Hand-over after the visit to the distributor, robots for research

The customer resells equipment to university labs and robot sports teams, who run their own control software. They want a running humanoid robot on two legs, without hands. We plan for 200 a year.

What it must do
- Run at 3 m/s on indoor floors and dry tracks. Falls are normal.
- Hold 3 kg at the end of each arm, at any reach. The arm ends touch people, so they must be blunt.
- Work for 1.5 hours at a mean draw of 550 W from a 57.6 V supply, for which the labs already have chargers. One person changes the energy store without tools.
- Stop by radio: the drives lose power, while the computers go on logging.

Limits
- Mass 47 kg, since two people lift it into a van.
- Height between 1,600 and 2,000 mm. With its arms down it must pass a clear opening 700 mm wide.
- Labs hang it from a gantry while they test, so it needs lifting points.

What it must carry
- A 360-degree lidar, 65 x 65 x 60 mm, 265 g, with four M3 threads on 48 x 36 mm.
- A depth camera, 90 x 25 x 25 mm, with two M3 threads 45 mm apart, looking at the ground ahead of the feet.
- A computer for the lab's own software, apart from ours.

Service: a lab has hand tools and no workshop. It must be able to change a failed joint drive itself, because sending a robot back costs it a term.

Cost: the distributor's price leaves us EUR 40,000 to build one.

Our shop turns and mills, assembles, and tests electronics. Within reach are suppliers of castings, forgings, sheet metal, tube work, composites, mouldings in plastic and rubber, printed parts, gears, heat treatment, plating, springs, cable sets and circuit boards.

---

**What running asks of the joints**

I size for 54 kg, because I don't trust the mass target yet. In running, one foot takes about 2.5 times the weight: 54 x 9.81 x 2.5 = 1.32 kN. Three more cases matter: 3 kg on an outstretched arm, a fall, and hanging limp from the gantry.

**Nineteen axes**

Each leg gets hip yaw, roll and pitch, knee and ankle pitch. Each arm gets three shoulder axes and an elbow, and the trunk turns at the waist. An ankle roll would add a drive to each shank, where mass costs most in swing, so sideways balance comes from hip roll and foot placement.

| Choice | Taken | Loses |
|---|---|---|
| Reducer | Own planetary gears, ratios 10.7 to 27 | Bought strain-wave sets: at an assumed EUR 1,000 each, 19 take nearly half the budget |
| Drive types | Two sizes, two gear sets each | A size for each joint: more housings, boards and spares |
| Knee drive | Beside the hip, with crank and rod | At the knee: 1.9 kg x 0.4² = 0.30 kg m² more to swing |
| Links | Milled | Die casting: tools for 200 robots a year |
| Energy | Two packs in series | One pack of twice the weight to handle |

**Two drums for every joint**

A large unit is 107 mm across and 74 long, a small one 82 by 58. Each holds a frameless motor, gears, a crossed roller bearing, two encoders and its own drive board. A lab unbolts the whole drum.

The large unit has two planetary stages, with the first inside the rotor to keep it short. The small one has three stepped planets.

| Joint | Needed, N m | Motor peak x ratio | Rated peak |
|---|---|---|---|
| Hip roll | 1.32 kN x 115 mm = 152 | 14.2 x 18 = 256 | 220 |
| Knee, bent 60° | 1.32 kN x 200 mm = 265 | 14.2 x 27 = 383 | 360 |
| Shoulder | 3 kg at 612 mm = 18, plus the arm | 3.8 x 21 = 80 | 75 |
| Elbow | 3 kg at 280 mm = 8.2, plus the forearm | 3.8 x 10.7 = 41 | 38 |

Hip pitch also has 220 N m, so the foot's force may pass 166 mm from the hip. Waist and hip yaw need less torque, but share the unit and its 70 x 90 mm bearing. At hip yaw that bearing sees 152 N m sideways. Fore and aft it sees 220 N m from hip pitch plus 1.32 kN x 39.5 mm, or 272 N m. Together that is 312 N m, or 2 x 312 / 0.080 = 7.8 kN across its rollers, besides the direct load. The maker's static rating has to be set against this.

The ankle is limited to 59 N m. At full running load that holds the centre of pressure only 59 / 1.32 = 45 mm from the ankle. The robot must land and push off nearly flat-footed; this keeps the shank light, but whether it allows 3 m/s has to be simulated.

**Fitting three drums into a pelvis**

The hip yaw axes lie 87.5 mm from the middle. A third drum of 107 doesn't fit between them, so the waist unit sits in the foot of the torso. Moving the yaw axes apart would widen the robot.

**A knee driven from the hip**

The knee unit rides on the hip pitch output, on the same axis. Its 35 mm crank and 400 mm rod form a parallelogram with the shank. The lever lies in front, so push-off pulls the rod.

Full torque is available from 29 to 91 degrees. Beyond that the drive limits the rod to 12 kN, which leaves 12 x 35 x cos 60° = 210 N m with the leg straight. The bent knee needs the torque, and the straight one hardly any.

- Rod eye: 12 kN on 2 x 4.5 x 12 mm is 111 MPa, in 7075. Fatigue at its press-fitted bore has yet to be worked out.
- Rod shaft: a plain 12 x 16 mm bar would buckle at 10.1 kN (π² x 71,000 x 2,304 / 400²) when the drive pushes, so the rod swells to 18 mm in the middle.
- Rod bearings: 19 kN static against 12 kN.
- Crank: three 8 mm dowels carry at most 4.4 kN each from torque and 4 kN from the rod, which is 167 MPa in shear.

A rubber pad meets the shank at 119 degrees, just past the working range. The ankle uses the same scheme with a 22 mm crank.

**Materials and processes at 200 a year**

| Pieces | Material | Process, and what it asks |
|---|---|---|
| Suns, planets | 16MnCr5 | Hobbed, case-hardened; room for the hob to run out |
| Ring gears | 42CrMo4 | Broached right through |
| Unit housings | 7075 | Turned; motor housing seats bored in one set-up |
| Leg and arm links | 7075, forearm 6061 | Milled; rounded inside corners, thigh and shank split in halves |
| Cranks, pivot pins | 16MnCr5 | Machined, hardened, ground |
| Torso frame | 6061, shoulder mounts 7075 | 3 mm plates laser-cut; decks, sides and mounts milled |
| Torso, pelvis and arm covers, battery cases | PC-ABS | Moulded; 1° draft, even walls |
| Head, ankle guards | PA12 | Sintered; no tool, and cable channels inside the head |
| Soles, arm tips | Natural rubber | Pressed |

Cost shapes the pieces too. Chest and back share one moulding, front and back frame plates are alike, and hip brackets, hip cradles, upper arms and forearms fit both sides.

**Power, stop and cables**

Two 28.8 V, 15 Ah packs in series give 864 Wh. They slide in from the left and latch; pinching two latches frees each one. The left arm hangs in front of them and is swung aside first. A 50 A fuse sits beside the plus pole, and each limb has its own fuse.

The radio receiver has its own 5 V converter. It opens only the motor switch, so both computers stay on. There are no brakes: the robot sinks when stopped, and two M10 eyes on the top deck take the gantry's hooks. Each drive board shorts its motor's windings when the power goes, so that joints and load sink slowly: a capacitor keeps the three lower transistors of its bridge on. For how long, how slowly the joints sink, and how hard a short at full speed jolts the gears, has to be tested on the gantry. Nothing balances the robot then, so it topples: nobody may stand within its fall unless slings hold it. The left arm then swings aside more stiffly.

In a fall one slack sling may catch all 530 N alone. Its slack may be no more than one and a half times what it stretches under that weight; the jerk then reaches 530 x (1 + √(1 + 2 x 1.5)) = 1.59 kN. Webbing or chain stretches by only millimetres, which leaves no slack to run in, so each sling needs a length of stretchy rope, and the lab must measure its stretch under 530 N first. At 45 degrees an M8 eye is rated for less than 1 kN, an M10 for 1.67 kN. A boss under the deck gives each eye 12 mm of thread. The same pull bends the deck with at most 192 MPa, and 6061 yields at 276.

Power and data run from drive to drive. They pass through hollow shafts at waist, hip pitch and shoulder yaw, and in loops elsewhere. Waist, shoulder pitch and shoulder yaw could wind their cables up, so they have hard stops.

**A head built round its sensors**

The lidar hangs dome down under the cap, and the camera looks 50 degrees below level. Their cables run down inside the face loop and beside the neck.

**Assembly and service**

1. Build and test each drive unit.
2. Bolt the yaw units into the pelvis and close its lid.
3. Build the torso frame round the waist unit, bolt it on from below, and add boards and computers.
4. Add the hips, knee units and inner thighs, then the lower legs and outer thighs, with the leg cables on the way.
5. Slide in the packs, switched off, then add the arms, the other cables and the covers.

The elbow, shoulder yaw and shoulder roll drives come out once their links are unscrewed. That of shoulder pitch follows the roll drive, together with its mount. The waist's needs the torso taken off first, and comes out with the base deck. That of hip pitch needs the leg off, that of hip roll the hip pitch drive as well, and that of hip yaw both torso and leg. The knee's needs the thigh opened. The ankle's needs both thigh and shank opened, and is the slowest to change.

**Check against the brief**

| Target | Verdict |
|---|---|
| 3 m/s | To be tested: 265 N m for 0.2 s of each 0.67 s stride is up to 145 N m rms at the knee, against 98 continuous. How long it runs before it overheats has to be worked out |
| 3 kg at each arm | To be tested: at full reach the load takes 18 of the shoulder's 25 N m continuous rating, and the arm's weight most of the rest; if that takes over 7 N m, the arm must get lighter |
| Blunt arm ends | Met: rubber balls of 52 mm |
| 1.5 h at 550 W, 57.6 V | To be tested: 864 / 550 = 1.57 h leaves only 5% for losses and ageing, so worn packs fall short unless they get larger cells. In a sprint the legs alone draw 48 x 0.4 / 0.67 = 29 A on average, which empties the packs in 31 min |
| The labs' 57.6 V chargers | Missed: they need a dock that joins two packs in series. Its case and sockets, the plug that fits the chargers, and how both packs fill when one starts fuller have to be worked out |
| Change by one person, without tools | To be tested: no tools needed, but the left arm, stiff with its windings shorted, must be swung and held aside |
| Radio stop, computers on | To be tested; the receiver opens only the motor switch |
| 47 kg | Missed: estimated 53.8 kg, to be weighed. Drives and milled links must lose 6.8 kg; where their walls can be thinned under the same loads has to be worked out, and costs milling time. Until then three people, not two, lift it into the van, at 18 kg each |
| 1,600 to 2,000 mm high | Met: about 1,790 mm |
| 700 mm opening | Met: about 560 mm over the shoulder cables |
| Lidar, camera, second computer | Met for carrying them; the head's own bars shade part of the lidar's view, and the buyer must be asked how many degrees it may lose |
| Gantry | To be tested; each eye carries 265 N at rest, and up to 1.59 kN in a fall if its sling keeps to the allowed slack. Each eye, in its deck, has to be proof-loaded straight up with 2.26 kN |
| Falls | To be tested; the blow to head, arms and gears on a hard floor has to be worked out first |
| Joint change in the lab | Missed: the knee rod's pin is pressed 0.03 mm tight into both shank halves, and the cables through waist, hip pitch and shoulder yaw have plugs too wide for the shafts. Pin and plugs must become ones that hand tools can undo; then each change has to be tested, ankle first |
| EUR 40,000 | Not costed, for want of suppliers' quotes; own gears, two drive sizes and shared pieces serve it |

Weak spots:

- The mass comes mostly from drives and milled links.
- Knee and shoulder peaks need 94% gear efficiency, to be measured on the first units.
- At the knee's peak the output sun's flanks see an estimated 1,750 MPa, while case-hardened steel endures about 1,500. Their life under running loads has to be worked out, and the gears widened if it is too short.
- Standing on one upright leg takes up to 61 N m at hip roll (530 N x 115 mm, before the leg's own weight is taken off), against 60 N m continuous.
- A runaway at full speed will dent the hard stops; how the drives brake before them is still to be settled.

Open points, not yet in the model that follows; all hold up its release:

- Lighter drives and links.
- A dock in which the labs' chargers fill both packs.
- A shank pin and cable plugs that hand tools can undo.

design.py (build123d, millimetres) builds the pieces and their assembly, and ends with product, the parts list, where each made piece names the folder of its shop programs. Its other words: bodies: what moves as one, the first standing still; joins: how the copies of a body hold; joints: a tree, each at 0 in the pose drawn; loops: pins that close a linkage; couples: gears, screws, belts and cables; order: each copy with the way it comes from, and how far; show: about six seconds of the product at work; yearly: how many are made in a year; spec: the ratings, loads, sizes and flows of such a product; drives: what moves each axis; tools: tool points with their payload; balances: it walks, flies, swims or balances; harnesses: wires and cables with their ends, holds and runs, cut to length; tolerances: datums, sizes and fits that matter, by piece. Part 1 of 5:

FILE: design.py
"""Links are drawn in their own frames: X forward, Y to the left, Z up, the origin on the link's axis.
Joint units are drawn along z: the mounting face is z = 0, the output looks toward -z, the cap toward +z."""
import math
from bisect import bisect
from functools import cache
from itertools import accumulate
from types import SimpleNamespace as Sizes

from build123d import *

# ---------------------------------------------------------------- skeleton
LEAN = 6
PELVIS_HEIGHT = 848.1
HIP_OUT, HIP_DOWN, HIP_FORWARD, LEG_OUT = 87.5, 174, 39.5, 115
THIGH, SHANK, SOLE = 400, 400, 64
SHOULDER_OUT, SHOULDER_UP, SHOULDER_TILT = 155, 430, 25
ROLL_OUT, ROLL_DOWN, YAW_DOWN = 56.5, 16.5, 134
ELBOW = (18.5, -198)
TIP = (280, -15)

# Axis: direction, range of the left side, then the stride's angle on the left and on the right.
# The ranges are the controller's, which must also keep the limbs off each other; only the knees have buffers.
AXES = {
    "waist": ((0, 0, 1), (-134.7, 134.7), 4, 4),
    "hip yaw": ((0, 0, 1), (-24.6, 24.6), 3, 10),
    "hip roll": ((1, 0, 0), (-24.6, 24.6), 5, 8),
    "hip pitch": ((0, 1, 0), (-180, 145), -15, -73),
    "knee": ((0, 1, 0), (-14.9, 117.5), 110, 73),
    "ankle": ((0, 1, 0), (-49.9, 29.8), -21, -32),
    "shoulder pitch": ((0, 1, 0), (-164, 164), -40, 39),
    "shoulder roll": ((1, 0, 0), (-19, 178), 25, -38),
    "shoulder yaw": ((0, 0, 1), (-74, 255), -39, 28),
    "elbow": ((0, 1, 0), (-71.6, 149.5), 19, 28),
}
# Waist, shoulder pitch and shoulder yaw would turn all round and wind their cables up, so each has a hard stop beyond its range.
# A fixed lug spans half to each side of its middle, and the lug on the output boss meets it at the same angle either way.
WAIST_STOP = Sizes(at=144, half=17.5, inner=46, outer=54, proud=8, moving_top=20.5, cove=8.5)
PITCH_STOP = Sizes(at=167, half=8, inner=29.8, outer=44, proud=2.2, bore=33.2, gap=0.3, cove=1.7)
YAW_STOP = Sizes(pin=5, fixed_long=12, moving_long=16, at=38.5, boss=9, proud=1.7, sunk=0.2, level=-8.6, foot=24.5)  # two pins meet 8 degrees beyond the range

# ---------------------------------------------------------------- fits and threads
LEAD = 0.4  # lead-in chamfer
SLIP = 0.04  # play of gear pilots and bonded seats, off the shaft
MOUNT_PLAY = 0.12  # of a unit in the piece that carries it
TIGHT = 0.03  # interference of press fits
CLOSE = 0.02  # by which a bearing's seat is tight, and a journal or dowel slides
TIE_HOLE, TIE_APART = 3.4, 9  # a cable tie goes through two holes
DRAFT, WELL_FLOOR = 1, 2.5  # of mouldings, and under their screws
PITCH = {2.5: 0.45, 3: 0.5, 4: 0.7, 5: 0.8, 6: 1}
CLEAR = {2.5: 2.9, 3: 3.4, 4: 4.5, 5: 5.5, 6: 6.6}
COUNTERBORE = {2.5: 5.2, 3: 6.2, 4: 8, 5: 10, 6: 11.5}
HEADS = {  # diameter, height, key
    "ISO4762": {2.5: (4.5, 2.5, 2), 3: (5.5, 3, 2.5), 4: (7, 4, 3), 5: (8.5, 5, 4), 6: (10, 6, 5)},
    "ISO7380": {3: (5.7, 1.65, 2), 4: (7.6, 2.2, 2.5), 5: (9.5, 2.75, 3), 6: (10.5, 3.3, 4)},
    "ISO10642": {3: (6.72, 1.86, 2), 4: (8.96, 2.48, 2.5)},
    "TAPPING": {2.9: (5.6, 2.2, 2)},
}

# ---------------------------------------------------------------- joint units, inside
LIP = 1.5  # from the mounting face to the output face
PILOT_HIGH, SPIGOT_HIGH, SEAL_WIDE = 2, 3, 3
BOARD_THICK, TRANSISTOR_HIGH = 1.6, 1
NIP = 0.03  # by which each ring of an output bearing, sold graded to 0.01, is wider than its seat
SUN_SHIFT, BACKLASH, END_PLAY = 0.4, 0.05, 0.05
LEG_ANGLE = 20  # half the width of a carrier's leg
NECK_ROUND = 1  # where a sun's neck meets its shank, and a crank pin its web
TIMING_HOLE = Sizes(d=2, at=9)  # of a stepped planet: pins hold all three outward while the sun goes in
MAGNETS_OVER = 0.5  # the rotor beyond each face of the stack
WAVE = Sizes(fitted=1, free=2, thick=0.25, wide=1.2)  # the spring that preloads the rotor's bearings
# Rotor and output each carry a nonius ring, whose field has died away 2 mm from its face. The sensor reads poles of 1.28 on the outer track, of diameter 26.1
ENCODER = Sizes(d=29.5, thick=1.2, gap=0.4, chip=0.9, chip_at=11.2, pole_pairs=32)
HUB = Sizes(flange=0.8, proud=2.5, lip=1, journal=2.4, play=0.5)  # it holds the output's ring square, at its gap
VOLTS = 57.6
XT30 = Sizes(wide=20.2, high=5.2, deep=11, axis=5, plug=10, tie=8, window=23, cable=2.9)  # socket with two power pins of 15 A and two bus pins
XT60 = Sizes(wide=15.6, high=8.2, deep=18.3, pins=(7.2, 16.4), axis=4.1, plug=14, tie=14, window=17.5, cable=3.2)  # socket with two pins of 30 A
BUS_SOCKET = Sizes(aside=12.8, back=4, window=9.5, mouth=2.5)  # the JST GH beside an XT60
KNEE_SOCKETS = Sizes(inlet=32.5, poles=6, pegs=(4.6, 6.85), deep=10.5, half=13.5, high=8, latch=(4, 12), outlet=38)  # a latched Micro-Fit 2 x 7 inside, and the ankle's XT30
TAILS = 0.7  # the sockets' pins are cropped to this under a drive board, where end turns and rotor lie close
BRIDGE = Sizes(x=9, half=15.5, d=2, high=5.2, bend=3, under=1, slope=37)  # on the knee's board, to which its feed is tied
SOCKET_ANGLES = (-45, 45)
TAB = Sizes(wide=8, tip=3.5, waist=6)  # a cap's cables are tied to it behind their plugs
PHASE_ANGLES = (156, 180, 204)
BOARD_ANGLES = (73, 222, 287)
LARGE = Sizes(
    name="Large", od=107, length=74,
    pilot=88, mount_circle=99, mount_screw=4, mount_count=8, mount_length=30, mount_head="ISO4762", flange=5, mount_dowel=(5, 20), dowel_angle=45,
    boss=76, boss_long=11.5, seal=82, spigot=20, out_circle=56, out_screw=6, out_length=16, grip=5.5, dowel=5, dowel_at=24, crank_dowel=(8, 20), crank_dowels=(54, 9),
    bearing=(70, 90, 10), close_screw=3, close_length=20, close_sunk=3.5,
    carrier_back=12.8, ring_flange=(14, 16.5), ring_back=23.8, room=93, plate=(24.1, 27.1), plate_d=69, plate_hole=38,
    centres=27, post_at=27, legs=(21, 33), plate_screw=(4, 10), pin=(10, 24), needles=(14, 10), washer=(16, 0.5),
    ring_module=1, ring_teeth=84, pinion_teeth=30, pinion_shift=0, sun_module=0.6, wheels=(31.95, 40.05), sun=(32, 40.5, 54), spline=23.6,
    web=(42.1, 44), hub=32, ball=(20, 27, 4), ball_name="6704", balls_at=(43.5, 49.5), snap=(19.2, 22.7, 1.2), disc=(55, 57), disc_holes=(44, 8, 12), shank=16.5,
    stator=94, gap=76, rotor_bore=68, stack=(33, 60), end_turn=3, phase_at=41.5, phase_wire=2,
    board_at=64.5, board_d=103.6, board_circle=98.4, socket=XT60, mouth=38, roof=72, cap_circle=101.5, cap_screw=3, cap_length=10, cap_grip=4,
    band=(30, 54, 98), pad=(-29, 16, 44), sleeve=(13.5, 12.5), journal=15.5, eye=18,
)
SMALL = Sizes(
    name="Small", od=82, length=58,
    pilot=67, mount_circle=75, mount_screw=3, mount_count=6, mount_length=25, mount_head="ISO7380", flange=4, mount_dowel=(3, 16), dowel_angle=60,
    boss=56, boss_long=8, seal=62, spigot=14, out_circle=40, out_screw=4, out_length=12, grip=4.5, dowel=4, dowel_at=17, crank_dowel=(4, 10), crank_dowels=(34, 5),
    bearing=(50, 66, 8), close_screw=2.5, close_length=16, close_sunk=3,
    carrier_back=10.5, ring_flange=(11.5, 13.5), ring_back=18, ring_rim=56, room=70, plate=(22.9, 25.9), plate_d=47, plate_hole=24,
    centres=18, post_at=19.2, legs=(15, 23), plate_screw=(3, 8), pin=(4, 20), needles=(7, 10), washer=(10, 0.3),
    ring_module=0.8, ring_teeth=60, pinion_teeth=15, pinion_shift=0.3, sun_module=0.5, wheels=(18.35, 22.55), sun=(17.8, 22.9, 39), spline=13.2,
    web=(26.5, 28), hub=25, ball=(12, 21, 5), ball_name="6801", balls_at=(26.5, 33), snap=(11.4, 14, 1), disc=(39.5, 41), disc_holes=(28, 6, 9), shank=9,
    stator=68, gap=54, rotor_bore=44, stack=(31, 45), end_turn=2.5, phase_at=30, phase_wire=1.4,
    board_at=48.5, board_d=78, board_circle=72.5, socket=XT30, mouth=31, roof=56.3, cap_circle=76.5, cap_screw=2.5, cap_length=8, cap_grip=3,
    band=(25, 40, 72), pad=(-21, 11, 30), sleeve=(6.5, 5.5), journal=8.5, eye=11,
)
# A small unit has three stepped planets. A large one has two stages: the input stage lies inside the rotor, and its carrier floats on the output stage's sun.
OUTPUT_SUN = Sizes(teeth=24, bore=14, washer=(14, 20))
INPUT = Sizes(ring_teeth=90, flats=60, corners=63, cup=66.4, web=(27.5, 29.2), carrier=(27.6, 31.6), eye=6.5,
              pin=6, head=(11, 0.8), needles=(9, 8), washer=(12, 0.3), thrust=(30, 47, 1))
# Gear sets: the sun's teeth and bore, the tube (outside, inside) that brings the output's angle back to the board, the bush (outside, length) in which a solid one runs, its encoder's hub,
# whether its carrier takes a crank's three dowels, and what the joint gives.
# Ratios 18, 27, 21 and 10.7. At the knee's peak the output stage has 1750 MPa on the sun's flanks, 940 on the ring's and 650 at the roots, and its needles a static safety of 1.4.
HIP_SET = Sizes(name="Hip", unit=LARGE, sun=30, wheel=30, bore=14, tube=LARGE.sleeve, bush=None, hub=LARGE.journal, crank=False, rated=60, peak=220, speed=1320)
KNEE_SET = Sizes(name="Knee", unit=LARGE, sun=18, wheel=36, bore=6, tube=(5, 0), bush=(7, 5), hub=7, crank=True, rated=98, peak=360, speed=800)
SHOULDER_SET = Sizes(name="Shoulder", unit=SMALL, sun=12, wheel=60, bore=2.5, tube=(2, 0), bush=(3.5, 3), hub=6, crank=True, rated=25, peak=75, speed=515)
ARM_SET = Sizes(name="Arm", unit=SMALL, sun=21, wheel=51, bore=7, tube=SMALL.sleeve, bush=None, hub=SMALL.journal, crank=False, rated=12, peak=38, speed=1145)
ANKLE_PEAK = 59  # the ankle's drive limits its current
PAD_SHEETS, PAD_SQUEEZE = {"cap": 2, "coupling": 6}, 0.4
COUPLING = Sizes(od=120, face=60, spigot=104.4, floor=76, step=(90, 79), circle=112, count=8, screw=(4, 16), dowel=(4, 10), flare=40, notch=12)

# ---------------------------------------------------------------- pelvis and hips
PELVIS = Sizes(r=58, wall=3.5, seat=-72, rim=-20, top=3, tower=32, columns=(47, 22), column_r=7, edge=4, hatch=68, tie=-35, bead=(2, 4))
LID = Sizes(thick=7, wing=3, wing_r=46, room=40)
GUARD = Sizes(wide=176, high=54, proud=15, at=-47, screws=62)
WAIST_FACE = 30
BRACKET = Sizes(face=-36, back=-64, under=84, half=38, slope=((-46, 92), (-64, 66)), cove=22, window=((-24, 68), (0, 71), (24, 68)), window_d=18)
CRADLE = Sizes(face=11, base=-62.5, inner=-32, half=44)
SADDLE_WALL, SADDLE_PLAY = 3.5, 0.3

# ---------------------------------------------------------------- legs
# Outlines run counter-clockwise round circles (x, z, radius); a negative radius is a hollow curve
THIGH_OUTLINE = ((0, 0, 57), (-218, -165, -200), (-318, -300, -300), (-4, -424, 24), (0, -400, 48), (947.5, -220, -900))
THIGH_HALF = Sizes(thick=27, edge=18, seat=18, pockets=((3.5, 13), (8, 20), (15, 24)), ribs=(-150, -210, -270), pocket_end=-338, fork=19.6, drum=116,
                   bosses=((-10.5, -180), (-10.5, -300), (-14, -350), (-35.5, -50), (47, -62), (-9.5, 49)), dowels=((-11, -240), (48, -74)), dowel=(6, 20))
DOWEL_LUG = Sizes(radius=5.5, deep=12, long=110)  # a dowel in the thigh's rear seam and one in its front seam close the shell against twisting
THIGH_FORK = ((60, -375), (0, -375), (-60, -336), (-60, -460), (60, -460))
THIGH_SLOTS, THIGH_TIE = (((0, -64), (0, -84)), ((10, -282), (10, -300))), (10, -326)  # the ankle's cable goes in and out
BUFFER = Sizes(long=16, wide=28, thick=5)  # the shank meets it at 119 degrees, and metal at 127
# The knee has its peak torque from 29 to 91 degrees; beyond, its drive keeps the rod's force under 12 kN, which leaves 210 N m straight and 225 N m folded
KNEE_CRANK, KNEE_LEVER, KNEE_PIN = 35, 60, 15
ANKLE_MOTOR = (-15, -124)
ANKLE_CRANK, ANKLE_LEVER, ANKLE_PIN = 22, -7, 10
KNEE_ROD = Sizes(length=THIGH, thick=12, neck=11, shaft=16, ends=60, pin=14, pin_long=30, bush=20, eye=14.5, half=6, belly=13, screw=(5, 10), washer=("Crank pin washer", 1.5))
ANKLE_ROD = Sizes(length=math.hypot(ANKLE_MOTOR[0], SHANK + ANKLE_MOTOR[1]), thick=10, neck=6, shaft=10, ends=30, pin=10, pin_long=18, bush=14, eye=10, half=4, belly=8,
                  screw=(5, 10), washer=("Pivot washer", 1.5))
ROD_PLAY, NECK_PLAY = 0.5, 0.3
KNEE_CUP, CUP_BAND = 21, (-0.006, 0.005)  # a drawn cup takes its size from its seat, which in aluminium is R6: TIGHT under the cup, within this band
SEAM = Sizes(wide=2.2, deep=0.6)
SHANK_OUTLINE = ((0, 0, 17), (-60, -47, -42), (*ANKLE_MOTOR, 44), (-85, -216, -70), (-12, -385, 14), (0, -SHANK, 15), (18, -385, 14), (730, -290, -700), (2, -3, 42))
SHANK_HALF = Sizes(thick=18, edge=8, seat=14, pockets=((3, 10), (7, 15.5)), ribs=(-228, -286), fork=10.6, ear=12, seam=-320,
                   bosses=((-9.5, -255), (-15.5, -345)), posts=((16, -70), (19, -176)), dowel=(-13, -310))
SHANK_SLOT = ((55, 16), (30, 12), (-30, -19), (-30, 50), (55, 50))
ANKLE_GUARD = Sizes(r=47, wall=2, edge=12, tie=-42, tie_angle=217, hood=(58, 36), hood_angle=232, hood_span=(-24, -62))
# Rows of a sculpted body: place along it, from and to across, from and to in Y, and how full the section is
FOOT_ROWS = ((-116, -62, -49, -12, 12, 3.5), (-88, -64, -41, -15, 15, 3.2), (-46, -62, -18, -14, 14, 2.8), (-12, -50, 22, -13, 13, 4), (24, -49, 20, -13, 13, 4),
             (54, -49, -18, -12, 12, 2.8), (100, -53, -32, -12, 12, 2.8), (130, -62, -39, -16, 16, 3.2), (178, -61, -47, -13, 13, 3.5))
FOOT_OUTLINE = ((-112, -57, 0), (-48, -57, 0), (-30, -44, 20), (106, -50, 6), (114, -57, 0), (173, -57, 0), (173, -42, 3), (150, -34, 0), (38, -14, 8), (31, 6, 8), (-6, 16, 12), (-24, -4, 20), (-112, -46, 3))
FOOT = Sizes(lug=9.5, recess=43, slot_floor=-15, pad=7, eye_room=13, set_screw=(7.4, 9), lock=(2.5, 5))
SOLES = {"Toe": (143, 62, 33), "Heel": (-81, 64, 30)}  # middle, length, width
SOLE_SCREWS, SOLE_THREAD = 16, (3, 6)

# ---------------------------------------------------------------- torso
TORSO = Sizes(half=105, inner=47, plate=3, bottom=25, seam=120, top=474, deck=8, side=8, side_top=376, notch=(32, 122), ear=22, corner=6)
COVER_SECTION = ((50, 105, 0), (76, 90, 12), (83, 60, 6))  # from the frame to the middle panel
COVER = Sizes(wall=2.2, grooves=(205, 290, 335, 400), seams=57, screws=93, upper=(140, 300, 450), lower=(46, 102), gates=(320, 84), scoop=(28, 28, 11))
RIB = Sizes(at=(247, 372), wide=3, proud=1.5)  # over each battery, and on round the covers' flanks
PLATE_WINDOWS = ((136, 190), (204, 262), (276, 350), (378, 454))
PLATE_TIES = {"packs": (77, 124), "legs": (-12, 129), "motion": (22, 129), "buses": (40, 129), "user": (-6, 371), "lidar": (10, 371), "left arm": (26, 371), "right arm": (-29, 371)}
SIDE_SCREWS, EDGE_THREAD = (58, 119, 247, 372), (4, 8.5)
DECK_SCREWS, DECK_TONGUE = (42, 62, 82), 56
RAIL = 61  # boards and computers stand on two bars of the frame plates
POWER_BOARD = Sizes(wide=140, high=130, at=260, holes=42, pegs=60.4, standoff=6)
POWER_PLUGS = {  # reference, place along the edge, and the top (1) or bottom (-1) edge
    "battery": ("J1", -55, 1), "right leg": ("J2", -20, -1), "right leg bus": ("J3", -34, -1), "left leg": ("J4", 8, -1), "left leg bus": ("J5", -6, -1), "waist": ("J6", 30, -1),
    "right arm": ("J7", -29, 1), "left arm": ("J8", 26, 1), "motion": ("J9", 47, -1), "user": ("J10", -6, 1), "lidar": ("J11", 8, 1), "buses": ("J12", 61, -1), "radio": ("J13", 50, 1),
}
POWER_FUSES = {  # the peg of each holder, and the way along x in which it is fed
    "right leg": (-19, -41.5, 1), "left leg": (9, -41.5, 1), "waist": (27.5, -49, -1), "right arm": (-26.5, 49, 1), "left arm": (28.5, 49, 1), "motion": (-54, -59.5, -1), "user": (-54, -51, -1),
}
COMPUTER = Sizes(wide=112, high=92, thick=24, at=(196, 356), holes=30, ear=2, ports=24, port_at=11)
MODULE = Sizes(wide=24, high=24, thick=12, at=(276, 420), holes=16, ear=2)  # inertial sensor and radio
BATTERY = Sizes(deep=80, high=116, long=182, at=(184, 310), wall=2, face=3, play=0.4, barb=0.8, poles=((0, 0), (0, 22)), pin=(6, 10),
                signals=((0, -12), (0, -16), (0, -20), (0, -24)), signal_pin=1.5, socket_end=(0, -20), button=(17, 12), lamps=(38, 24, 5), grip=(-40, -14))
MAIN_FUSE = Sizes(at=(27, 184), wide=18, long=48, high=12, studs=15, stud=(5, 9), screws=30, ear=2)  # on the right side wall, beside the plus pole
CLIP = Sizes(bore=7, wide=10, thick=1.2, hole=4.4, screw=11.5, end=16.5)
LEAD_CLIPS = ((28.5, 272), (28.5, 346), (-11.5, 371.5))  # the screws (x, z) of the battery leads' clips
WALL_THREAD = ((4, 5.2), (3.3, 6.6))  # thread and core hole for the fuse and the clips, blind in the side wall
EDGE_CLIP = Sizes(at=422, wall=1.5, deep=8, long=12, bore=13, off=9.5)  # it holds those leads clear of the window's edge
GUIDE = Sizes(half=96, screws=(92, -53), wall=2.5, ledge=24, top=-42)
HANDLE = Sizes(half=78, high=32, bar=13, x=(-44, -24), edge=5)
EYE_AT = (8, 82)
EYE_BOSS = (12, 4)  # radius, and height under the deck, for 12 mm of thread
SHOULDER_SCREWS = ((-4, 16), (-4, -16), (-20, 16), (-20, -16))

# ---------------------------------------------------------------- head
NECK = Sizes(lean=18, half=11, edge=6, top=578, foot=(-6, 47), head=(28, 9), grip=8, cable=(26, 36))
NECK_AT = Pos(NECK.foot[0], 0, TORSO.top) * Rot(0, NECK.lean, 0)
NECK_OUTLINE = ((64, -10, 0), (47, 62, 120), (14, 120, 0))  # half of an A-frame, in its own leaning plane
NECK_WINDOW = ((21, 24, 12), (15, 70, 7))
CROWN = Pos(52, 0, 689) * Rot(0, 10, 0)
CROWN_OUTLINE = ((76, 0), (71, 38), (48, 67), (5, 65), (-40, 52), (-66, 28), (-75, 0))
CROWN_HIGH, CROWN_THICK, CROWN_SCREWS = 61, 4, ((-60, 0), (12, 57), (12, -57))
# Stations of the face loop: a point, and the half depth and half width of the section there
FACE_BAR = ((93, 55, 690, 19, 10), (96, 56, 662, 13, 9), (99, 53, 628, 10, 8), (102, 44, 590, 11.5, 8.5), (107, 27, 562, 12, 8.5), (110, 0, 551, 12, 9))
JAW_BAR = ((104, 32, 569, 10, 7), (80, 29, 576, 11, 8), (55, 22, 586, 10, 8), (34, 17, 588, 8, 7))
CABLE_WAY, CABLE_BORE = ((93, 55, 694), (97, 53, 636), (74, 41, 596)), 7
LIDAR = Sizes(at=-10, wide=65, base=32, body=38, dome=22, holes=(18, 24))
LIDAR_PLUG = Sizes(at=Pos(0, LIDAR.wide / 2, -20) * Rot(0, -30, 0), d=14.5, long=21, thread=(12, 8), elbow=15, tail=14)  # angled M12
CAMERA = Sizes(at=Pos(45, 0, 8) * Rot(0, 40, 0), wide=90, side=25, holes=22.5, lenses=(-32, -17, 12, 32), view=(87, 58))
CAMERA_PLUG = Sizes(at=Pos(-5, -CAMERA.wide / 2, 0) * Rot(0, 25, 0), tongue=(8.3, 2.5, 6), body=(12, 7, 14), elbow=10, tail=9)  # angled USB-C

# ---------------------------------------------------------------- arms
SHOULDER_CRADLE = Sizes(face=33, back=-13, half=33)
CHEEK = Sizes(inner=44, thick=10, grip=5, edge=3, r=31, half=27, screws=((20, -113), (-20, -113), (20, -129), (-20, -129)), dowels=((20, -121), (-20, -121)), dowel=(4, 10))
COLLAR = Sizes(r=45, high=28, thread=10)
ELBOW_FACE = 23
UPPER_ARM_ROWS = ((2.5, -32, 32, -32, 32, 2.2), (55, -26, 27, -25, 25, 2.2), (105, -24, 26, -25, 24.5, 2.4), (140, -23, 33, -35, 30, 3), (175, -26, 62, -37, 38, 4.5), (205, -30, 67, -37, 39, 5), (244, -30, 67, -37, 39, 5))
UPPER_ARM_OUTLINE = ((35, 10, 5), (-35, 10, 5), (*ELBOW, 42), (31, -150, -7), (35, -75, 5))
UPPER_ARM_POCKETS = (  # outline and depth; their upper wall seats the output screws, and they are open toward the elbow for the driver
    (((-26, -3), (-26, -13), (-21, -28), (-19.8, -40), (-19.8, -180), (19.8, -180), (19.8, -40), (21, -28), (26, -13), (26, -3)), 12.5),
    (((-24, -3), (-21, -28), (21, -28), (24, -3)), 14), (((-12, -3), (-12, -40), (12, -40), (12, -3)), 19),
    (((-5.3, -3), (-5.3, -180), (5.3, -180), (5.3, -3)), 22.5), (((-9, -3), (-9, -28), (9, -28), (9, -3)), 24))
UPPER_ARM_SCREWS, UPPER_ARM_POST = ((-8.9, -55), (8.9, -55), (-8.9, -128), (8.9, -128)), 3.5
FOREARM_ROWS = ((-46, -48, 48, -30, 38, 5), (10, -48, 48, -30, 38, 5), (45, -42, 24, -29, 35, 3.5), (90, -38, 10, -23, 24, 2.6), (170, -36, 6, -20, 20, 2.3), (260, -33, 3, -18, 18, 2.1))
FOREARM_OUTLINE = ((0, 0, 42), (260, -40, 5), (260, 15, 5), (100, 9, 5), (49.5, 12.5, -8))
FOREARM_SPLIT, FOREARM_CLEAR = -5, (45, 33)
FOREARM_POCKETS = ((((52, -34), (240, -28), (240, -2), (52, 2)), 4), (((52, -28), (240, -22), (240, -8), (52, -2)), 13))
FOREARM_SCREWS = ((75, -15), (150, -15), (225, -15))
BALL = Sizes(r=26, flat=20, thread=(4, 10), core=(8, 20), washer=12)
HUB_CAP = Sizes(d=52, thick=1.5, on_forearm=36)


# ================================================================ sketches and features
PLANES = {"X": Plane.YZ, "Y": Plane.XZ, "Z": Plane.XY}
X, Y, Z = Vector(1, 0, 0), Vector(0, 1, 0), Vector(0, 0, 1)
FAR = 500  # through all


def polar(radius, angle):
    return radius * math.cos(math.radians(angle)), radius * math.sin(math.radians(angle))


def bolt_circle(diameter, count, start=None):
    """Evenly spaced points, which straddle the x axis unless a start angle is given."""
    return [polar(diameter / 2, (180 / count if start is None else start) + k * 360 / count) for k in range(count)]


def pair(x, y):
    return [(x, y), (x, -y)]


def corners(x, y):
    return [(x, y), (-x, y), (-x, -y), (x, -y)]


def tie_holes(x, y):
    return [(x + side * TIE_APART / 2, y) for side in (1, -1)]


def facing(point, z_dir, x_dir=None):
    return Plane(origin=point, z_dir=z_dir, x_dir=x_dir).location


def disc(radius, at=(0, 0)):
    with BuildSketch() as sketch:
        with Locations(at):
            Circle(radius)
    return sketch.sketch


def box(x0, x1, y0, y1, radius=0):
    with BuildSketch() as sketch:
        with Locations(((x0 + x1) / 2, (y0 + y1) / 2)):
            RectangleRounded(abs(x1 - x0), abs(y1 - y0), radius) if radius else Rectangle(abs(x1 - x0), abs(y1 - y0))
    return sketch.sketch


def upward(sketch):
    return Sketch([face if face.normal_at().Z > 0 else -face for face in sketch.faces()])


def polygon(points, radius=0):
    """A polygon whose corners are rounded by their third number, or all by one radius."""
    with BuildSketch() as sketch:
        Polygon(*[p[:2] for p in points], align=None)
        for p in points:
            if r := p[2] if len(p) > 2 else radius:
                fillet(sketch.vertices().sort_by_distance((*p[:2], 0))[0], r)
    return upward(sketch.sketch)


def belt(circles, inset=0):
    """The outline of arcs and tangents that a belt takes round the circles."""
    circles = [(Vector(x, y), r - inset) for x, y, r in circles]
    normals = []
    for (a, ra), (b, rb) in zip(circles, circles[1:] + circles[:1]):
        normals.append(math.degrees(math.atan2((b - a).Y, (b - a).X) - math.acos((ra - rb) / (b - a).length)))
    with BuildSketch() as sketch:
        with BuildLine():
            for k, (centre, r) in enumerate(circles):
                after, r_after = circles[(k + 1) % len(circles)]
                turn = (normals[k] - normals[k - 1]) % math.copysign(360, r)
                ThreePointArc(*[centre + Vector(polar(r, normals[k - 1] + turn * t)) for t in (0, 0.5, 1)])
                Line(centre + Vector(polar(r, normals[k])), after + Vector(polar(r_after, normals[k])))
        make_face()
    return upward(sketch.sketch)


def wedge(radius, middle, half):
    return disc(radius) & polygon([(0, 0), polar(2 * radius, middle - half), polar(2 * radius, middle + half)])


def slot(a, b, radius):
    return belt([(*a, radius), (*b, radius)])


def milled(sketch, radius):
    """What a cutter of that radius reaches inside the sketch; with a negative radius, what it leaves from outside."""
    return upward(Sketch([Face(face.outer_wire().offset_2d(-radius).offset_2d(radius)) for face in upward(sketch).faces()]))


def pad(sketch, axis, a, b, mode=Mode.ADD, draft=0):
    """Extrudes a sketch along an axis from a to b; with draft it narrows toward b."""
    plane = PLANES[axis]
    way = sum(plane.z_dir)
    return extrude(plane.offset(way * a) * sketch, way * (b - a), dir=plane.z_dir, taper=draft, mode=mode)


def pocket(sketch, axis, a=-FAR, b=FAR):
    pad(sketch, axis, a, b, Mode.SUBTRACT)


def trim(sketch, axis):
    pad(sketch, axis, -FAR, FAR, Mode.INTERSECT)


def chamfered(profile):
    """A profile of (diameter, z), in which a third number chamfers that corner."""
    points = [Vector(p[0] / 2, p[1]) for p in profile]
    outline = []
    for k, p in enumerate(points):
        ends = (points[k - 1], points[(k + 1) % len(points)])
        outline += [p + (q - p).normalized() * profile[k][2] for q in ends] if len(profile[k]) > 2 else [p]
    return [(round(2 * p.X, 6), round(p.Y, 6)) for p in outline]


def turned(profile, at=Location(), mode=Mode.ADD):
    """Revolves a profile about z."""
    return revolve(at * (Plane.XZ * polygon([(d / 2, z) for d, z in chamfered(profile)])), Axis.Z.located(at), mode=mode)


def holes(places, steps):
    """Stepped holes: each step is (diameter, depth), along the z of each place."""
    profile, z = [(0, 0)], 0
    for d, depth in steps:
        profile += [(d, z), (d, depth)]
        z = depth
    with BuildPart() as drill:
        turned([*profile, (0, z)])
    add([place * drill.part for place in places], mode=Mode.SUBTRACT)


def cones(places, d, start, end, draft=DRAFT):
    """Moulded holes that widen along the z of each place."""
    for place in places:
        turned([(0, start), (d, start), (d + 2 * (end - start) * math.tan(math.radians(draft)), end), (0, end)], place, Mode.SUBTRACT)


def well_walls(places):
    cones(places, 9.4, -2, 40)


def screw_wells(places, hole=CLEAR[3]):
    holes(places, [(hole, WELL_FLOOR)])
    cones(places, 6.4, WELL_FLOOR, 40)


def notch(x, deep, y, half):
    """A moulded notch in a rim that lies at x."""
    return polygon([(x, y - half - deep / 10), (x + deep, y - half, 1), (x + deep, y + half, 1), (x, y + half + deep / 10)])


def tapped(size, depth):
    """The steps of a blind thread with room under the tap."""
    return [(size, depth), (size - PITCH[size], depth + 3 * PITCH[size])]


def pattern(points, z=0, way=1, frame=Location()):
    """Places on a face square to z, looking along +z or -z."""
    return [frame * Pos(*p, z) * Rot(0 if way > 0 else 180, 0, 0) for p in points]


def across(points, y, way):
    """Places (x, z) on a face square to Y."""
    return [facing((x, y, z), Y * way) for x, z in points]


def ahead(points, x, way):
    """Places (y, z) on a face square to X."""
    return [facing((x, y, z), X * way) for y, z in points]


def rim(part, axis, end):
    """The outer edges of a part's first (0) or last (-1) flat face along an axis."""
    return part.faces().filter_by(axis).sort_by(axis)[end].outer_wire().edges()


def gear(module, teeth, shift, thinner=BACKLASH, addendum=1, dedendum=1.25):
    """Involute teeth of 20 degrees, one of them on the x axis."""
    pressure = math.radians(20)
    pitch = module * teeth / 2
    base, tip, root = pitch * math.cos(pressure), pitch + module * (addendum + shift), pitch - module * (dedendum - shift)
    involute = lambda a: math.tan(a) - a
    thick = module * (math.pi / 2 + 2 * shift * math.tan(pressure)) - thinner
    half = lambda r: math.degrees(thick / (2 * pitch) + involute(pressure) - involute(math.acos(min(base / r, 1))))
    foot = base if base > root + 0.1 * module else root
    radii = (foot, (foot + tip) / 2, tip)
    with BuildSketch() as sketch:
        edges = []
        for k in range(teeth):
            up, down = ([polar(r, k * 360 / teeth + side * half(r)) for r in (root, *radii)] for side in (-1, 1))
            edges += [Edge.make_three_point_arc(*up[1:]), Edge.make_line(up[3], down[3]), Edge.make_three_point_arc(*down[:0:-1])]
            edges += [Edge.make_line(down[0], polar(root, (k + 1) * 360 / teeth - half(root)))]
            if foot > root:
                edges += [Edge.make_line(*up[:2]), Edge.make_line(*down[:2])]
        add(Face(Wire(edges)))
    return upward(sketch.sketch)


# ================================================================ sculpted bodies
def section(x, a0, a1, y0, y1, n, mid, side):
    """A superellipse across the body, widest at y = mid; side 1 or -1 gives only the half toward +Y or -Y."""
    middle, half, edges = (a0 + a1) / 2, (a1 - a0) / 2, []
    for high in (y1 - mid, y0 - mid):
        turns = [k * math.pi / 200 for k in range(201)]
        fine = [(x, middle + half * math.copysign(abs(math.cos(t)) ** (2 / n), math.cos(t)), -mid - high * round(math.sin(t), 12) ** (2 / n)) for t in turns]
        run = [0, *accumulate(map(math.dist, fine, fine[1:]))]
        spots = [(bisect(run, s := run[-1] * k / 12) - 1, s) for k in range(1, 12)]
        points = [Vector(fine[i]) + (Vector(fine[i + 1]) - Vector(fine[i])) * ((s - run[i]) / (run[i + 1] - run[i])) for i, s in spots]
        ways = [Z * math.copysign(run[-1] / 12, way * high) for way in (-1, 1)]
        edges.append(Edge.make_spline([Vector(fine[0]), *points, Vector(fine[-1])], ways, parameters=list(range(13)), scale=False))
    return Wire([edges[side < 0], Edge.make_line((x, a0, -mid), (x, a1, -mid))] if side else edges)


def even(rows, count=24):
    """Rows at even steps, on curves that pass through the given ones and never overshoot them."""
    steps = [b[0] - a[0] for a, b in zip(rows, rows[1:])]
    rates = [[(v - u) / h for u, v in zip(a, b)] for a, b, h in zip(rows, rows[1:], steps)]
    slopes = [rates[0], *([2 * p * q / (p + q) if p * q > 0 else 0 for p, q in zip(a, b)] for a, b in zip(rates, rates[1:])), rates[-1]]
    out = []
    for i in range(count):
        s, k = i * sum(steps) / (count - 1), 0
        while k < len(steps) - 1 and s > steps[k]:
            s, k = s - steps[k], k + 1
        t, h = s / steps[k], steps[k]
        out.append([(1 + 2 * t) * (1 - t) ** 2 * a + t * (1 - t) ** 2 * h * p + t * t * (3 - 2 * t) * b + t * t * (t - 1) * h * q
                    for a, b, p, q in zip(rows[k], rows[k + 1], slopes[k], slopes[k + 1])])
    return out


def skin(rows, plane=Plane.XZ, side=0, mid=0, wall=0):
    """The sections to loft a limb through; with a wall, those of the room inside it."""
    return [plane * Face(section(x, a0 + wall, a1 - wall, y0 + wall, y1 - wall, n, mid - side * bool(wall), side)) for x, a0, a1, y0, y1, n in even(rows)]


def dome(outline, high, fullness=2.3):
    """The sections of a dome over an outline."""
    angles = [math.radians(a) for a in (0, 12, 24, 36, 48, 60, 72, 84)]
    return [Pos(0, 0, high * math.sin(a)) * outline.scale(math.cos(a) ** (2 / fullness), about=(0, 0, 0)) for a in angles]


def bar(stations, sideways, count):
    """Oval sections along a curve through the stations."""
    path = Edge.make_spline([Vector(s[:3]) for s in stations])
    run = [0, *accumulate(math.dist(a[:3], b[:3]) for a, b in zip(stations, stations[1:]))]
    sections = []
    for along, deep, wide in even([(r, *s[3:]) for r, s in zip(run, stations)], count):
        share = min(along / run[-1], 1)
        way = path % share
        plane = Plane(path @ share, x_dir=sideways - way * way.dot(sideways), z_dir=way)
        points = [plane.from_local_coords((deep * x, wide * y, 0)) for x, y in bolt_circle(2, 8, 0)]
        sections.append(Face(Wire([Edge.make_spline(points, periodic=True, parameters=list(range(9)))])))
    return sections


# ================================================================ where the joint units sit, on the left side
WAIST_SEAT = facing((0, 0, WAIST_FACE), Z, X + Y)
HIP_YAW_SEAT = facing((0, HIP_OUT, PELVIS.seat), Z, -X - Y)
HIP_ROLL_SEAT = facing((BRACKET.face, 0, 0), -X, -Y)
HIP_PITCH_SEAT = facing((0, CRADLE.face, 0), -Y, -X)
KNEE_SEAT = facing((0, -THIGH_HALF.seat, 0), -Y, -X - Z)
ANKLE_SEAT = facing((ANKLE_MOTOR[0], -SHANK_HALF.seat, ANKLE_MOTOR[1]), -Y, -X)
SHOULDER = Pos(0, SHOULDER_OUT, SHOULDER_UP) * Rot(SHOULDER_TILT, 0, 0)
SHOULDER_PITCH_SEAT = facing((0, 0, 0), -Y, -X)
SHOULDER_ROLL_SEAT = facing((SHOULDER_CRADLE.face, ROLL_OUT, -ROLL_DOWN), -X, Y - Z)
SHOULDER_YAW_SEAT = facing((0, 0, -YAW_DOWN), Z, -X)
ELBOW_SEAT = facing((ELBOW[0], ELBOW_FACE, ELBOW[1]), -Y, -X * math.sqrt(3) + Z)

# The same faces, seen from the piece that each unit drives
WAIST_OUTPUT = facing((0, 0, WAIST_FACE), Z, Y)
HIP_YAW_OUTPUT = facing((0, 0, HIP_DOWN + PELVIS.seat), Z, -X)
HIP_ROLL_OUTPUT = facing((BRACKET.face - HIP_FORWARD, 0, 0), -X, -Y)
HIP_PITCH_OUTPUT = facing((0, 0, LEG_OUT - THIGH_HALF.seat - CRADLE.face), Z, X)
SHOULDER_PITCH_OUTPUT = facing((0, 0, 0), -Y, X)
SHOULDER_ROLL_OUTPUT = facing((SHOULDER_CRADLE.face, 0, 0), -X, -Z)
SHOULDER_YAW_OUTPUT = facing((0, 0, 0), Z, X)
ELBOW_OUTPUT = facing((0, ELBOW_FACE, 0), -Y, -X)


def mount_dowels(u, hand=1):
    return bolt_circle(u.mount_circle, 2, hand * u.dowel_angle)


def mount_holes(u, seat):
    """The pilot bore and bolt circle by which a flange holds a unit, and holes for its two dowels in either hand."""
    turned([(0, 0), (u.pilot + 2 * LEAD, 0), (u.pilot, -LEAD), (u.pilot, -u.flange), (0, -u.flange)], seat, Mode.SUBTRACT)
    holes(pattern(bolt_circle(u.mount_circle, u.mount_count), 0, -1, seat), [(CLEAR[u.mount_screw], u.flange)])
    holes(pattern(mount_dowels(u) + mount_dowels(u, -1), 0, -1, seat), [(u.mount_dowel[0] + CLOSE, u.flange)])


def output_boss(u, seat, length):
    """The round boss that goes through a unit's seal and clamps its bearing's inner ring."""
    turned([(0, LIP), (u.boss, LIP, LEAD), (u.boss, LIP - length), (0, LIP - length)], seat)


def moving_lug(u, stop, radius, middle):
    """An output boss's outline with the lug that meets a stop."""
    return milled(disc(u.boss / 2) + wedge(radius, middle, 180 - stop.at - stop.half), -stop.cove)


def fixed_lug(stop, middle):
    return wedge(stop.outer, middle, stop.half) - disc(stop.inner)


def crank_dowels(u):
    """They carry a crank's torque and its rod's force without the help of friction."""
    return bolt_circle(u.crank_dowels[0], 3)


def output_holes(u, seat, depth, bore=None, crank=False):
    """Pilot bore, dowel holes and counterbored bolt circle in such a boss."""
    end = LIP - (bore or depth)
    turned([(0, LIP), (u.spigot + 2 * LEAD, LIP), (u.spigot, LIP - LEAD), (u.spigot, end), (0, end)], seat, Mode.SUBTRACT)
    holes(pattern(bolt_circle(u.out_circle, 6), LIP, -1, seat), [(CLEAR[u.out_screw], u.grip), (COUNTERBORE[u.out_screw], depth)])
    if crank:
        holes(pattern(crank_dowels(u), LIP, -1, seat), [(u.crank_dowel[0] + CLOSE, depth)])
    else:
        holes(pattern([(-u.dowel_at, 0)], LIP, -1, seat), [(u.dowel, u.dowel + 1.5)])


# ================================================================ joint units: made pieces
def output_ratio():
    return 1 + LARGE.ring_teeth / OUTPUT_SUN.teeth


def ratio(g):
    if g.unit is LARGE:
        return (1 + INPUT.ring_teeth / g.sun) * output_ratio()
    return 1 + g.wheel / g.sun * g.unit.ring_teeth / g.unit.pinion_teeth


def planet_span(u):
    """A planet's pinion runs between two hardened washers."""
    return u.carrier_back + u.washer[1] + END_PLAY, u.plate[0] - u.washer[1] - END_PLAY


def bearing_housing_profile(u):
    back, outer = u.ring_flange[0], u.bearing[1] - CLOSE
    return [(u.seal, -PILOT_HIGH, LEAD), (u.pilot - MOUNT_PLAY, -PILOT_HIGH, LEAD), (u.pilot - MOUNT_PLAY, 0), (u.od, 0, LEAD), (u.od, back, LEAD),
            (outer, back, LEAD), (outer, LIP), (u.seal, LIP)]


def make_bearing_housing(u):
    with BuildPart() as housing:
        turned(bearing_housing_profile(u))
        holes(pattern(bolt_circle(u.mount_circle, u.mount_count)), [(CLEAR[u.mount_screw], u.ring_flange[0])])
        holes(pattern(bolt_circle(u.mount_circle, 2, 0)), [(COUNTERBORE[u.close_screw], u.close_sunk), (CLEAR[u.close_screw], u.ring_flange[0])])
        holes(pattern(mount_dowels(u)), [(u.mount_dowel[0] - CLOSE, u.ring_flange[0])])
    return housing.part


def ring_teeth(module, teeth, shift):
    return gear(module, teeth, shift, -BACKLASH, 1.25, 0.8)


def ring_bore(module, teeth, shift):
    """The hole in which the broach starts."""
    return round(module * (teeth + 2 * shift - 1.6) - 0.5, 1)


def output_ring(u):
    return u.ring_module, u.ring_teeth, u.pinion_shift


def ring_gear_profile(u, stock=0):
    nose, face, (front, back), outer = LIP + u.bearing[2] - NIP, u.carrier_back + 0.5, u.ring_flange, u.bearing[1] - CLOSE - SLIP + stock
    bore, pilot = ring_bore(*output_ring(u)), u.room - SLIP + stock
    flange = [(outer, nose, LEAD), (outer, front), (u.od, front), (u.od, back), (pilot, back)]
    if u is LARGE:
        return [*flange, (pilot, u.ring_back, LEAD), (bore, u.ring_back), (bore, nose)]
    return [*flange, (pilot, back + 1.5, LEAD), (u.ring_rim, back + 1.5), (u.ring_rim, u.ring_back, LEAD), (bore, u.ring_back), (bore, face), (u.seal, face), (u.seal, nose)]


def make_ring_gear(u):
    """Its flange is dowelled and clamped between the two housings, and its nose holds the output bearing."""
    with BuildPart() as ring:
        turned(ring_gear_profile(u))
        pocket(ring_teeth(*output_ring(u)), "Z", 0, u.length)
        holes(pattern(bolt_circle(u.mount_circle, u.mount_count)), [(CLEAR[u.mount_screw], u.ring_back)])
        holes(pattern(bolt_circle(u.mount_circle, 2, 0)), [(CLEAR[u.close_screw], u.ring_back)])
        holes(pattern(mount_dowels(u)), [(u.mount_dowel[0] + SLIP, u.ring_back)])
    return ring.part


def input_ring():
    return LARGE.sun_module, INPUT.ring_teeth, -SUN_SHIFT


def input_ring_outline(play=0):
    """Round, with six flats that take the torque."""
    return milled(disc((INPUT.corners - play) / 2) & polygon(bolt_circle((INPUT.flats - play) / math.cos(math.pi / 6), 6)), 10)


def make_input_ring_gear():
    with BuildPart() as ring:
        pad(input_ring_outline(SLIP) - ring_teeth(*input_ring()), "Z", LARGE.wheels[0], LARGE.web[0])
    return ring.part


def carrier_profile(g):
    u = g.unit
    shoulder, front, seat = LIP + u.bearing[2] - NIP, LIP - SPIGOT_HIGH, u.bearing[0] + CLOSE / 2
    return [(0, front), (u.spigot - 2 * SLIP, front, LEAD), (u.spigot - 2 * SLIP, LIP), (seat, LIP, LEAD), (seat, shoulder),
            (u.boss, shoulder), (u.boss, u.carrier_back), (u.plate_d + 2, u.carrier_back), (u.plate_d + 2, u.plate[0]), (0, u.plate[0])]


def make_carrier(g):
    """The planet carrier, which is also the output flange. The tube stops on a shoulder in it, which hides a sleeve's edge from the cable."""
    u, (inner, outer), (tube, bore) = g.unit, g.unit.legs, g.tube
    posts, front = bolt_circle(2 * u.post_at, 3), LIP - SPIGOT_HIGH
    legs = [(disc(outer) - disc(inner)) & polygon([(0, 0), polar(u.od, a - LEG_ANGLE), polar(u.od, a + LEG_ANGLE)]) for a in range(60, 360, 120)]
    with BuildPart() as carrier:
        turned(carrier_profile(g))
        pocket(disc(u.boss) - legs, "Z", u.carrier_back, u.length)
        for axle in bolt_circle(2 * u.centres, 3, 0) if u is SMALL else ():
            pocket(disc(wheel_tip(g) / 2 + 0.5, axle), "Z", u.ring_back, u.length)
        holes(pattern(posts, u.plate[0], -1), tapped(u.plate_screw[0], u.plate_screw[1] - 1))
        holes(pattern(bolt_circle(2 * u.centres, 3, 0)), [(u.pin[0] - TIGHT, u.carrier_back)])
        holes(pattern(bolt_circle(u.out_circle, 6)), [(u.out_screw, u.carrier_back)])
        if g.crank:
            holes(pattern(crank_dowels(u), LIP), [(u.crank_dowel[0] - CLOSE, u.crank_dowels[1])])
        else:
            holes(pattern([(-u.dowel_at, 0)], LIP), [(u.dowel, u.dowel + 1)])
        holes(pattern([(0, 0)], LIP), [(tube + SLIP, u.length)])
        if bore:
            turned([(0, front), (bore + 3, front), (bore, front + 1.5), (bore, LIP), (0, LIP)], mode=Mode.SUBTRACT)
    return carrier.part


def carrier_plate_outline(u):
    return disc(u.plate_d / 2) - disc(u.plate_hole / 2)


def make_carrier_plate(u):
    """The planet pins are pressed into the carrier, and set into this plate with retaining compound."""
    front, back = u.plate
    head, clear = HEADS["ISO10642"][u.plate_screw[0]][0], CLEAR[u.plate_screw[0]]
    with BuildPart() as plate:
        pad(carrier_plate_outline(u), "Z", front, back)
        holes(pattern(bolt_circle(2 * u.centres, 3, 0)), [(u.pin[0] + SLIP, back)])
        for p in bolt_circle(2 * u.post_at, 3):
            turned([(0, front), (clear, front), (clear, back - (head - clear) / 2), (head, back), (0, back)], Pos(*p), Mode.SUBTRACT)
    return plate.part


def splined_profile(tip, spline, bore, start, shoulder, end):
    """A gear whose teeth, turned down beyond a shoulder, are the spline for the next piece."""
    return [(bore, start), (tip, start), (tip, shoulder), (spline, shoulder), (spline, end), (bore, end)]


def spline_hole(module, teeth, shift, across_tips):
    return gear(module, teeth, shift, BACKLASH - 1.5 * SLIP, (across_tips + 0.1) / 2 / module - teeth / 2 - shift, 1 - shift)


def pinion_profile(u, stock=0):
    (start, end), bore, tip = planet_span(u), u.needles[0] + CLOSE / 2 - stock, u.ring_module * (u.pinion_teeth + 2 + 2 * u.pinion_shift)
    return splined_profile(tip, u.spline, bore, start, u.wheels[0], end) if u is SMALL else [(bore, start), (tip, start), (tip, end), (bore, end)]


def make_planet_pinion(u):
    start, end = planet_span(u)
    with BuildPart() as pinion:
        pad(gear(u.ring_module, u.pinion_teeth, u.pinion_shift) - disc(pinion_profile(u)[0][0] / 2), "Z", start, end)
        if u is SMALL:
            pocket(disc(u.spline) - disc(u.spline / 2), "Z", *u.wheels)
    return pinion.part


def wheel_tip(g):
    return g.unit.sun_module * (g.wheel + 2 - 2 * SUN_SHIFT)


def wheel_spline(u):
    return spline_hole(u.ring_module, u.pinion_teeth, u.pinion_shift, u.spline)


def make_planet_wheel(g):
    """What the motor's sun drives: a planet of the input stage, or the large step of a stepped planet, with a hole where the teeth of both steps line up."""
    u = g.unit
    with BuildPart() as wheel:
        pad(gear(u.sun_module, g.wheel, -SUN_SHIFT), "Z", *u.wheels)
        if u is LARGE:
            pocket(disc((INPUT.needles[0] + CLOSE / 2) / 2), "Z")
        else:
            pocket(wheel_spline(u) + disc(TIMING_HOLE.d / 2, (TIMING_HOLE.at, 0)), "Z")
    return wheel.part


def output_sun_profile():
    u = LARGE
    return splined_profile(u.ring_module * (OUTPUT_SUN.teeth + 2), u.spline, OUTPUT_SUN.bore, planet_span(u)[0], *INPUT.carrier)


def make_output_sun():
    u = LARGE
    with BuildPart() as sun:
        pad(gear(u.ring_module, OUTPUT_SUN.teeth, 0) - disc(OUTPUT_SUN.bore / 2), "Z", planet_span(u)[0], INPUT.carrier[1])
        pocket(disc(u.spline) - disc(u.spline / 2), "Z", *INPUT.carrier)
    return sun.part


HALF_A_TOOTH = Rot(0, 0, 180 / OUTPUT_SUN.teeth)


def input_centres(g):
    return LARGE.sun_module * (g.sun + g.wheel) / 2


def input_carrier_spline():
    return HALF_A_TOOTH * spline_hole(LARGE.ring_module, OUTPUT_SUN.teeth, 0, LARGE.spline)


def make_input_carrier(g, broached=True):
    axles = bolt_circle(2 * input_centres(g), 3, 0)
    with BuildPart() as carrier:
        pad(belt([circle for axle in axles for circle in ((*axle, INPUT.eye), (0, 0, LARGE.spline / 2 + 5))]), "Z", *INPUT.carrier)
        pocket(input_carrier_spline() if broached else disc(LARGE.spline / 2 - 1.2), "Z")
        holes(pattern(axles), [(INPUT.pin - TIGHT, INPUT.carrier[1])])
    return carrier.part


def encoder_heights(u):
    """Where the rotor's ring starts, under the board, and the output's, over it."""
    e = ENCODER
    return u.board_at - e.chip - e.gap - e.thick, u.board_at + BOARD_THICK + e.chip + e.gap


def sun_tail(u):
    return encoder_heights(u)[0] + ENCODER.thick


def sun_profile(g, stock=0):
    """Its shank is tight only behind the bearings, whose journal it would swell."""
    u = g.unit
    tip, root = (u.sun_module * (g.sun + 2 * SUN_SHIFT + k) for k in (2, -2.5))
    (front, back, seat), tail, shank = u.sun, sun_tail(u), u.shank + TIGHT + stock
    neck = min(math.floor(root * 2) / 2, u.shank - 0.3)  # the hob runs out over it
    return [(g.bore, front), (tip, front, LEAD), (tip, back), (neck, back), (neck, seat), (shank, seat), (shank, tail, LEAD), (g.bore, tail)]


def make_sun(g):
    u, profile = g.unit, sun_profile(g)
    (tip, front, _), (neck, back), (shank, seat) = profile[1], profile[3], profile[5]
    with BuildPart() as sun:
        turned([(g.bore, back), (shank, back), *profile[6:]])
        revolve(Plane.XZ * polygon([(neck / 2, back), (shank, back), (shank, seat), (neck / 2, seat, NECK_ROUND)]), Axis.Z, mode=Mode.SUBTRACT)
        pad(gear(u.sun_module, g.sun, SUN_SHIFT) - disc(g.bore / 2), "Z", front, back)
        turned([(tip - 2 * LEAD, front), (tip + 2 * LEAD, front), (tip + 2 * LEAD, front + 2 * LEAD)], mode=Mode.SUBTRACT)
        if g.bush:
            holes(pattern([(0, 0)], sun_tail(u), -1), [g.bush])
    return sun.part


def snap_groove(u):
    return u.balls_at[0] - u.snap[2], u.balls_at[0] + 0.1, u.snap[0]


def rotor_shaft_profile(u):
    (front, back), journal, hub = u.disc, u.ball[0] - CLOSE, u.ball[0] + 2.5
    nose, shoulder, seat, end = snap_groove(u)[0] - 1, u.balls_at[1] + u.ball[2] + WAVE.fitted, u.rotor_bore - SLIP, u.stack[1] + MAGNETS_OVER
    return [(u.shank, nose, 0.3), (journal, nose, 0.3), (journal, shoulder), (hub, shoulder), (hub, front), (seat, front, LEAD), (seat, end),
            (u.rotor_bore + 3, end), (u.rotor_bore + 3, end + 1), (hub, end + 1), (hub, encoder_heights(u)[0]), (u.shank, encoder_heights(u)[0])]

def make_rotor_shaft(u):
    (start, end, floor), (circle, count, size) = snap_groove(u), u.disc_holes
    with BuildPart() as shaft:
        turned(rotor_shaft_profile(u))
        pocket(disc(u.ball[0]) - disc(floor / 2), "Z", start, end)
        pocket(disc(u.rotor_bore / 2 - 1.5) - disc(u.ball[0] / 2 + 1.25), "Z", u.disc[1], u.length)
        holes(pattern(bolt_circle(circle, count)), [(size, u.length)])
    return shaft.part


def gear_room_end(u):
    return INPUT.web[0] if u is LARGE else u.web[0]


def motor_housing_profile(u, knee=False):
    c, spigot = COUPLING, COUPLING.spigot - 2 * SLIP
    back = [(u.od, u.band[1]), (c.od, u.band[1], 0.5), (c.od, c.face, LEAD), (spigot, c.face), (spigot, u.board_at, LEAD)] if knee else [(u.od, u.board_at, LEAD)]
    return [(0, gear_room_end(u)), (u.room, gear_room_end(u)), (u.room, u.ring_flange[1], 0.3), (u.od, u.ring_flange[1], LEAD), *back, (0, u.board_at)]


def make_motor_housing(u, knee=False):
    """A rib in its hub stands between the rotor's bearings. The knee's housing has a flange and a spigot for its coupling in place of a cap."""
    (front, rear), seat, rib = u.balls_at, u.ball[1] - CLOSE, u.ball[1] - 2
    hub_end = rear + u.ball[2]
    floor = [(u.stator - 2.5, INPUT.web[1]), (INPUT.cup, INPUT.web[1]), (INPUT.cup, u.web[1])] if u is LARGE else [(u.stator - 2.5, u.web[1])]
    with BuildPart() as housing:
        turned(motor_housing_profile(u, knee))
        pocket(disc(u.od) - disc(u.band[2] / 2), "Z", *u.band[:2])
        turned([(0, u.board_at), (u.stator + 0.6, u.board_at), (u.stator, u.board_at - 0.3), (u.stator, u.stack[0]), (u.stator - 2.5, u.stack[0]), *floor,
                (u.hub, u.web[1]), (u.hub, hub_end), (seat + 2 * LEAD, hub_end), (seat, hub_end - LEAD), (seat, rear), (rib, rear), (rib, front + u.ball[2]),
                (seat, front + u.ball[2]), (seat, u.web[0] + LEAD), (seat + 2 * LEAD, u.web[0]), (0, u.web[0])], mode=Mode.SUBTRACT)
        if u is LARGE:
            pocket(input_ring_outline(), "Z", INPUT.web[0], u.web[0])
        holes(pattern(bolt_circle(u.mount_circle, u.mount_count), u.ring_flange[1]), tapped(u.mount_screw, u.mount_length - u.flange - u.ring_flange[1] + 1.5))
        holes(pattern(bolt_circle(u.mount_circle, 2, 0), u.ring_flange[1]), tapped(u.close_screw, 8))
        holes(pattern([polar(u.board_circle / 2, a) for a in BOARD_ANGLES], u.board_at, -1), tapped(2.5, 5.2))
        if knee:
            holes(coupling_screws(u.band[1]), [(CLEAR[COUPLING.screw[0]], COUPLING.face - u.band[1])])
            holes(coupling_dowel(u.band[1]), [(COUPLING.dowel[0] + CLOSE, COUPLING.face - u.band[1])])
            pocket(flange_notch(), "Z", u.band[1], COUPLING.face)
        else:
            holes(pattern(bolt_circle(u.cap_circle, 4, 0), u.board_at, -1), tapped(u.cap_screw, u.cap_length - u.cap_grip + 0.8))
    return housing.part


def cap_room(u):
    return disc(u.board_d / 2 + 0.4)


def heat_pad(u):
    x, long, wide = u.pad
    return box(x - long / 2, x + long / 2, -wide / 2, wide / 2, 3)


def pad_span(u):
    """The thermal pad as cut; a boss of the cap squeezes it onto the bridge's transistors."""
    start = u.board_at + BOARD_THICK + TRANSISTOR_HIGH - PAD_SQUEEZE
    return start, start + PAD_SHEETS["cap"]


def socket_window(u, angle, start, kind=XT30):
    return Rot(0, 0, angle) * box(start, u.od, -kind.window / 2, kind.window / 2)


def bus_socket_aside(angle):
    return -math.copysign(BUS_SOCKET.aside, angle)


def cap_window(u, angle):
    """An XT30 lies under the cap's roof; an XT60 stands through it, with its bus socket beside it."""
    if u.socket is XT30:
        return milled(socket_window(u, angle, u.mouth - 2), 2.2)
    aside = bus_socket_aside(angle)
    beside = Rot(0, 0, angle) * box(u.mouth - BUS_SOCKET.back - 3, u.od, 0, aside + math.copysign(BUS_SOCKET.window / 2, aside))
    return milled(socket_window(u, angle, u.mouth - XT60.deep - 1.5, XT60) + beside, 2.2)


def cap_lugs(u, radius):
    return [slot(polar(u.cap_circle / 2, a), polar(u.od, a), radius) for a in range(0, 360, 90)]


def tie_radius(u):
    return u.mouth + u.socket.plug + u.socket.tie


def plug_level(u):
    return u.board_at + BOARD_THICK + u.socket.axis


def tie_tab(u):
    """It lies under a plug's cable, and its root is wider than the plug's window."""
    root, tie, half = u.socket.window / 2 + 3, tie_radius(u), TAB.wide / 2
    side = [(math.sqrt((u.od / 2 - 0.5) ** 2 - root ** 2), root, 0), (tie - TAB.tip, half, 0), (tie + TAB.tip, half, 1)]
    return polygon([*side, *[(x, -y, r) for x, y, r in reversed(side)]]) - [disc(2.2, p) for p in pair(tie, TAB.waist / 2 + 2.2)]


def make_cap(u, tabs=True, sockets=SOCKET_ANGLES):
    """Under a cover, at elbow and ankle, it has no tabs; the elbow's is closed over the socket that takes no plug."""
    head = COUNTERBORE[u.cap_screw] / 2
    with BuildPart() as cap:
        pad(disc(u.od / 2), "Z", u.board_at, u.length)
        chamfer(rim(cap, Axis.Z, -1), 1)
        sill = plug_level(u) - u.socket.cable
        for angle in SOCKET_ANGLES if tabs else ():
            pad(Rot(0, 0, angle) * tie_tab(u), "Z", u.board_at, sill)
        pocket(milled(cap_room(u) - cap_lugs(u, head + 1), 2.2), "Z", u.board_at, u.roof)
        pad(heat_pad(u), "Z", pad_span(u)[1], u.roof)
        for angle in sockets:
            pocket(cap_window(u, angle), "Z", sill, u.length)
            if u.socket is XT60:  # its plug is thicker than its cable
                pocket(Rot(0, 0, angle) * box(u.mouth, u.mouth + XT60.plug + 4, -XT60.window / 2, XT60.window / 2, 2.2), "Z", plug_level(u) - XT60.high / 2 - 0.1, sill)
        for lug in cap_lugs(u, head):
            pocket(lug, "Z", u.board_at + u.cap_grip, u.length)
        holes(pattern(bolt_circle(u.cap_circle, 4, 0), u.board_at), [(CLEAR[u.cap_screw], u.cap_grip)])
        turned([(0, u.roof), (u.eye, u.roof), (u.eye, u.length - LEAD), (u.eye + 2 * LEAD, u.length), (0, u.length)], mode=Mode.SUBTRACT)
    return cap.part


def hub_heights(u):
    """The back of a hub's flange, and its free end."""
    back = encoder_heights(u)[1] + ENCODER.thick + HUB.flange
    return back, back + HUB.play + HUB.journal


def hub_profile(g):
    """On a solid spindle it reaches down through the board, for a longer seat."""
    u, (tube, throat), (back, end) = g.unit, g.tube, hub_heights(g.unit)
    start, face, flange = encoder_heights(u)[1] if throat else u.board_at, back - HUB.flange, g.hub + 2 * HUB.proud
    return [(tube + CLOSE, start), (g.hub, start), (g.hub, face), (flange, face), (flange, back), (g.hub, back), (g.hub, end, 0.3), (throat, end), (throat, end - HUB.lip), (tube + CLOSE, end - HUB.lip)]


def make_encoder_hub(g):
    """The ring is bonded against its flange, and the floor of its bore stops on the tube's ground end."""
    with BuildPart() as hub:
        turned(hub_profile(g))
    return hub.part


def grommet_step(u):
    return hub_heights(u)[1] + HUB.play
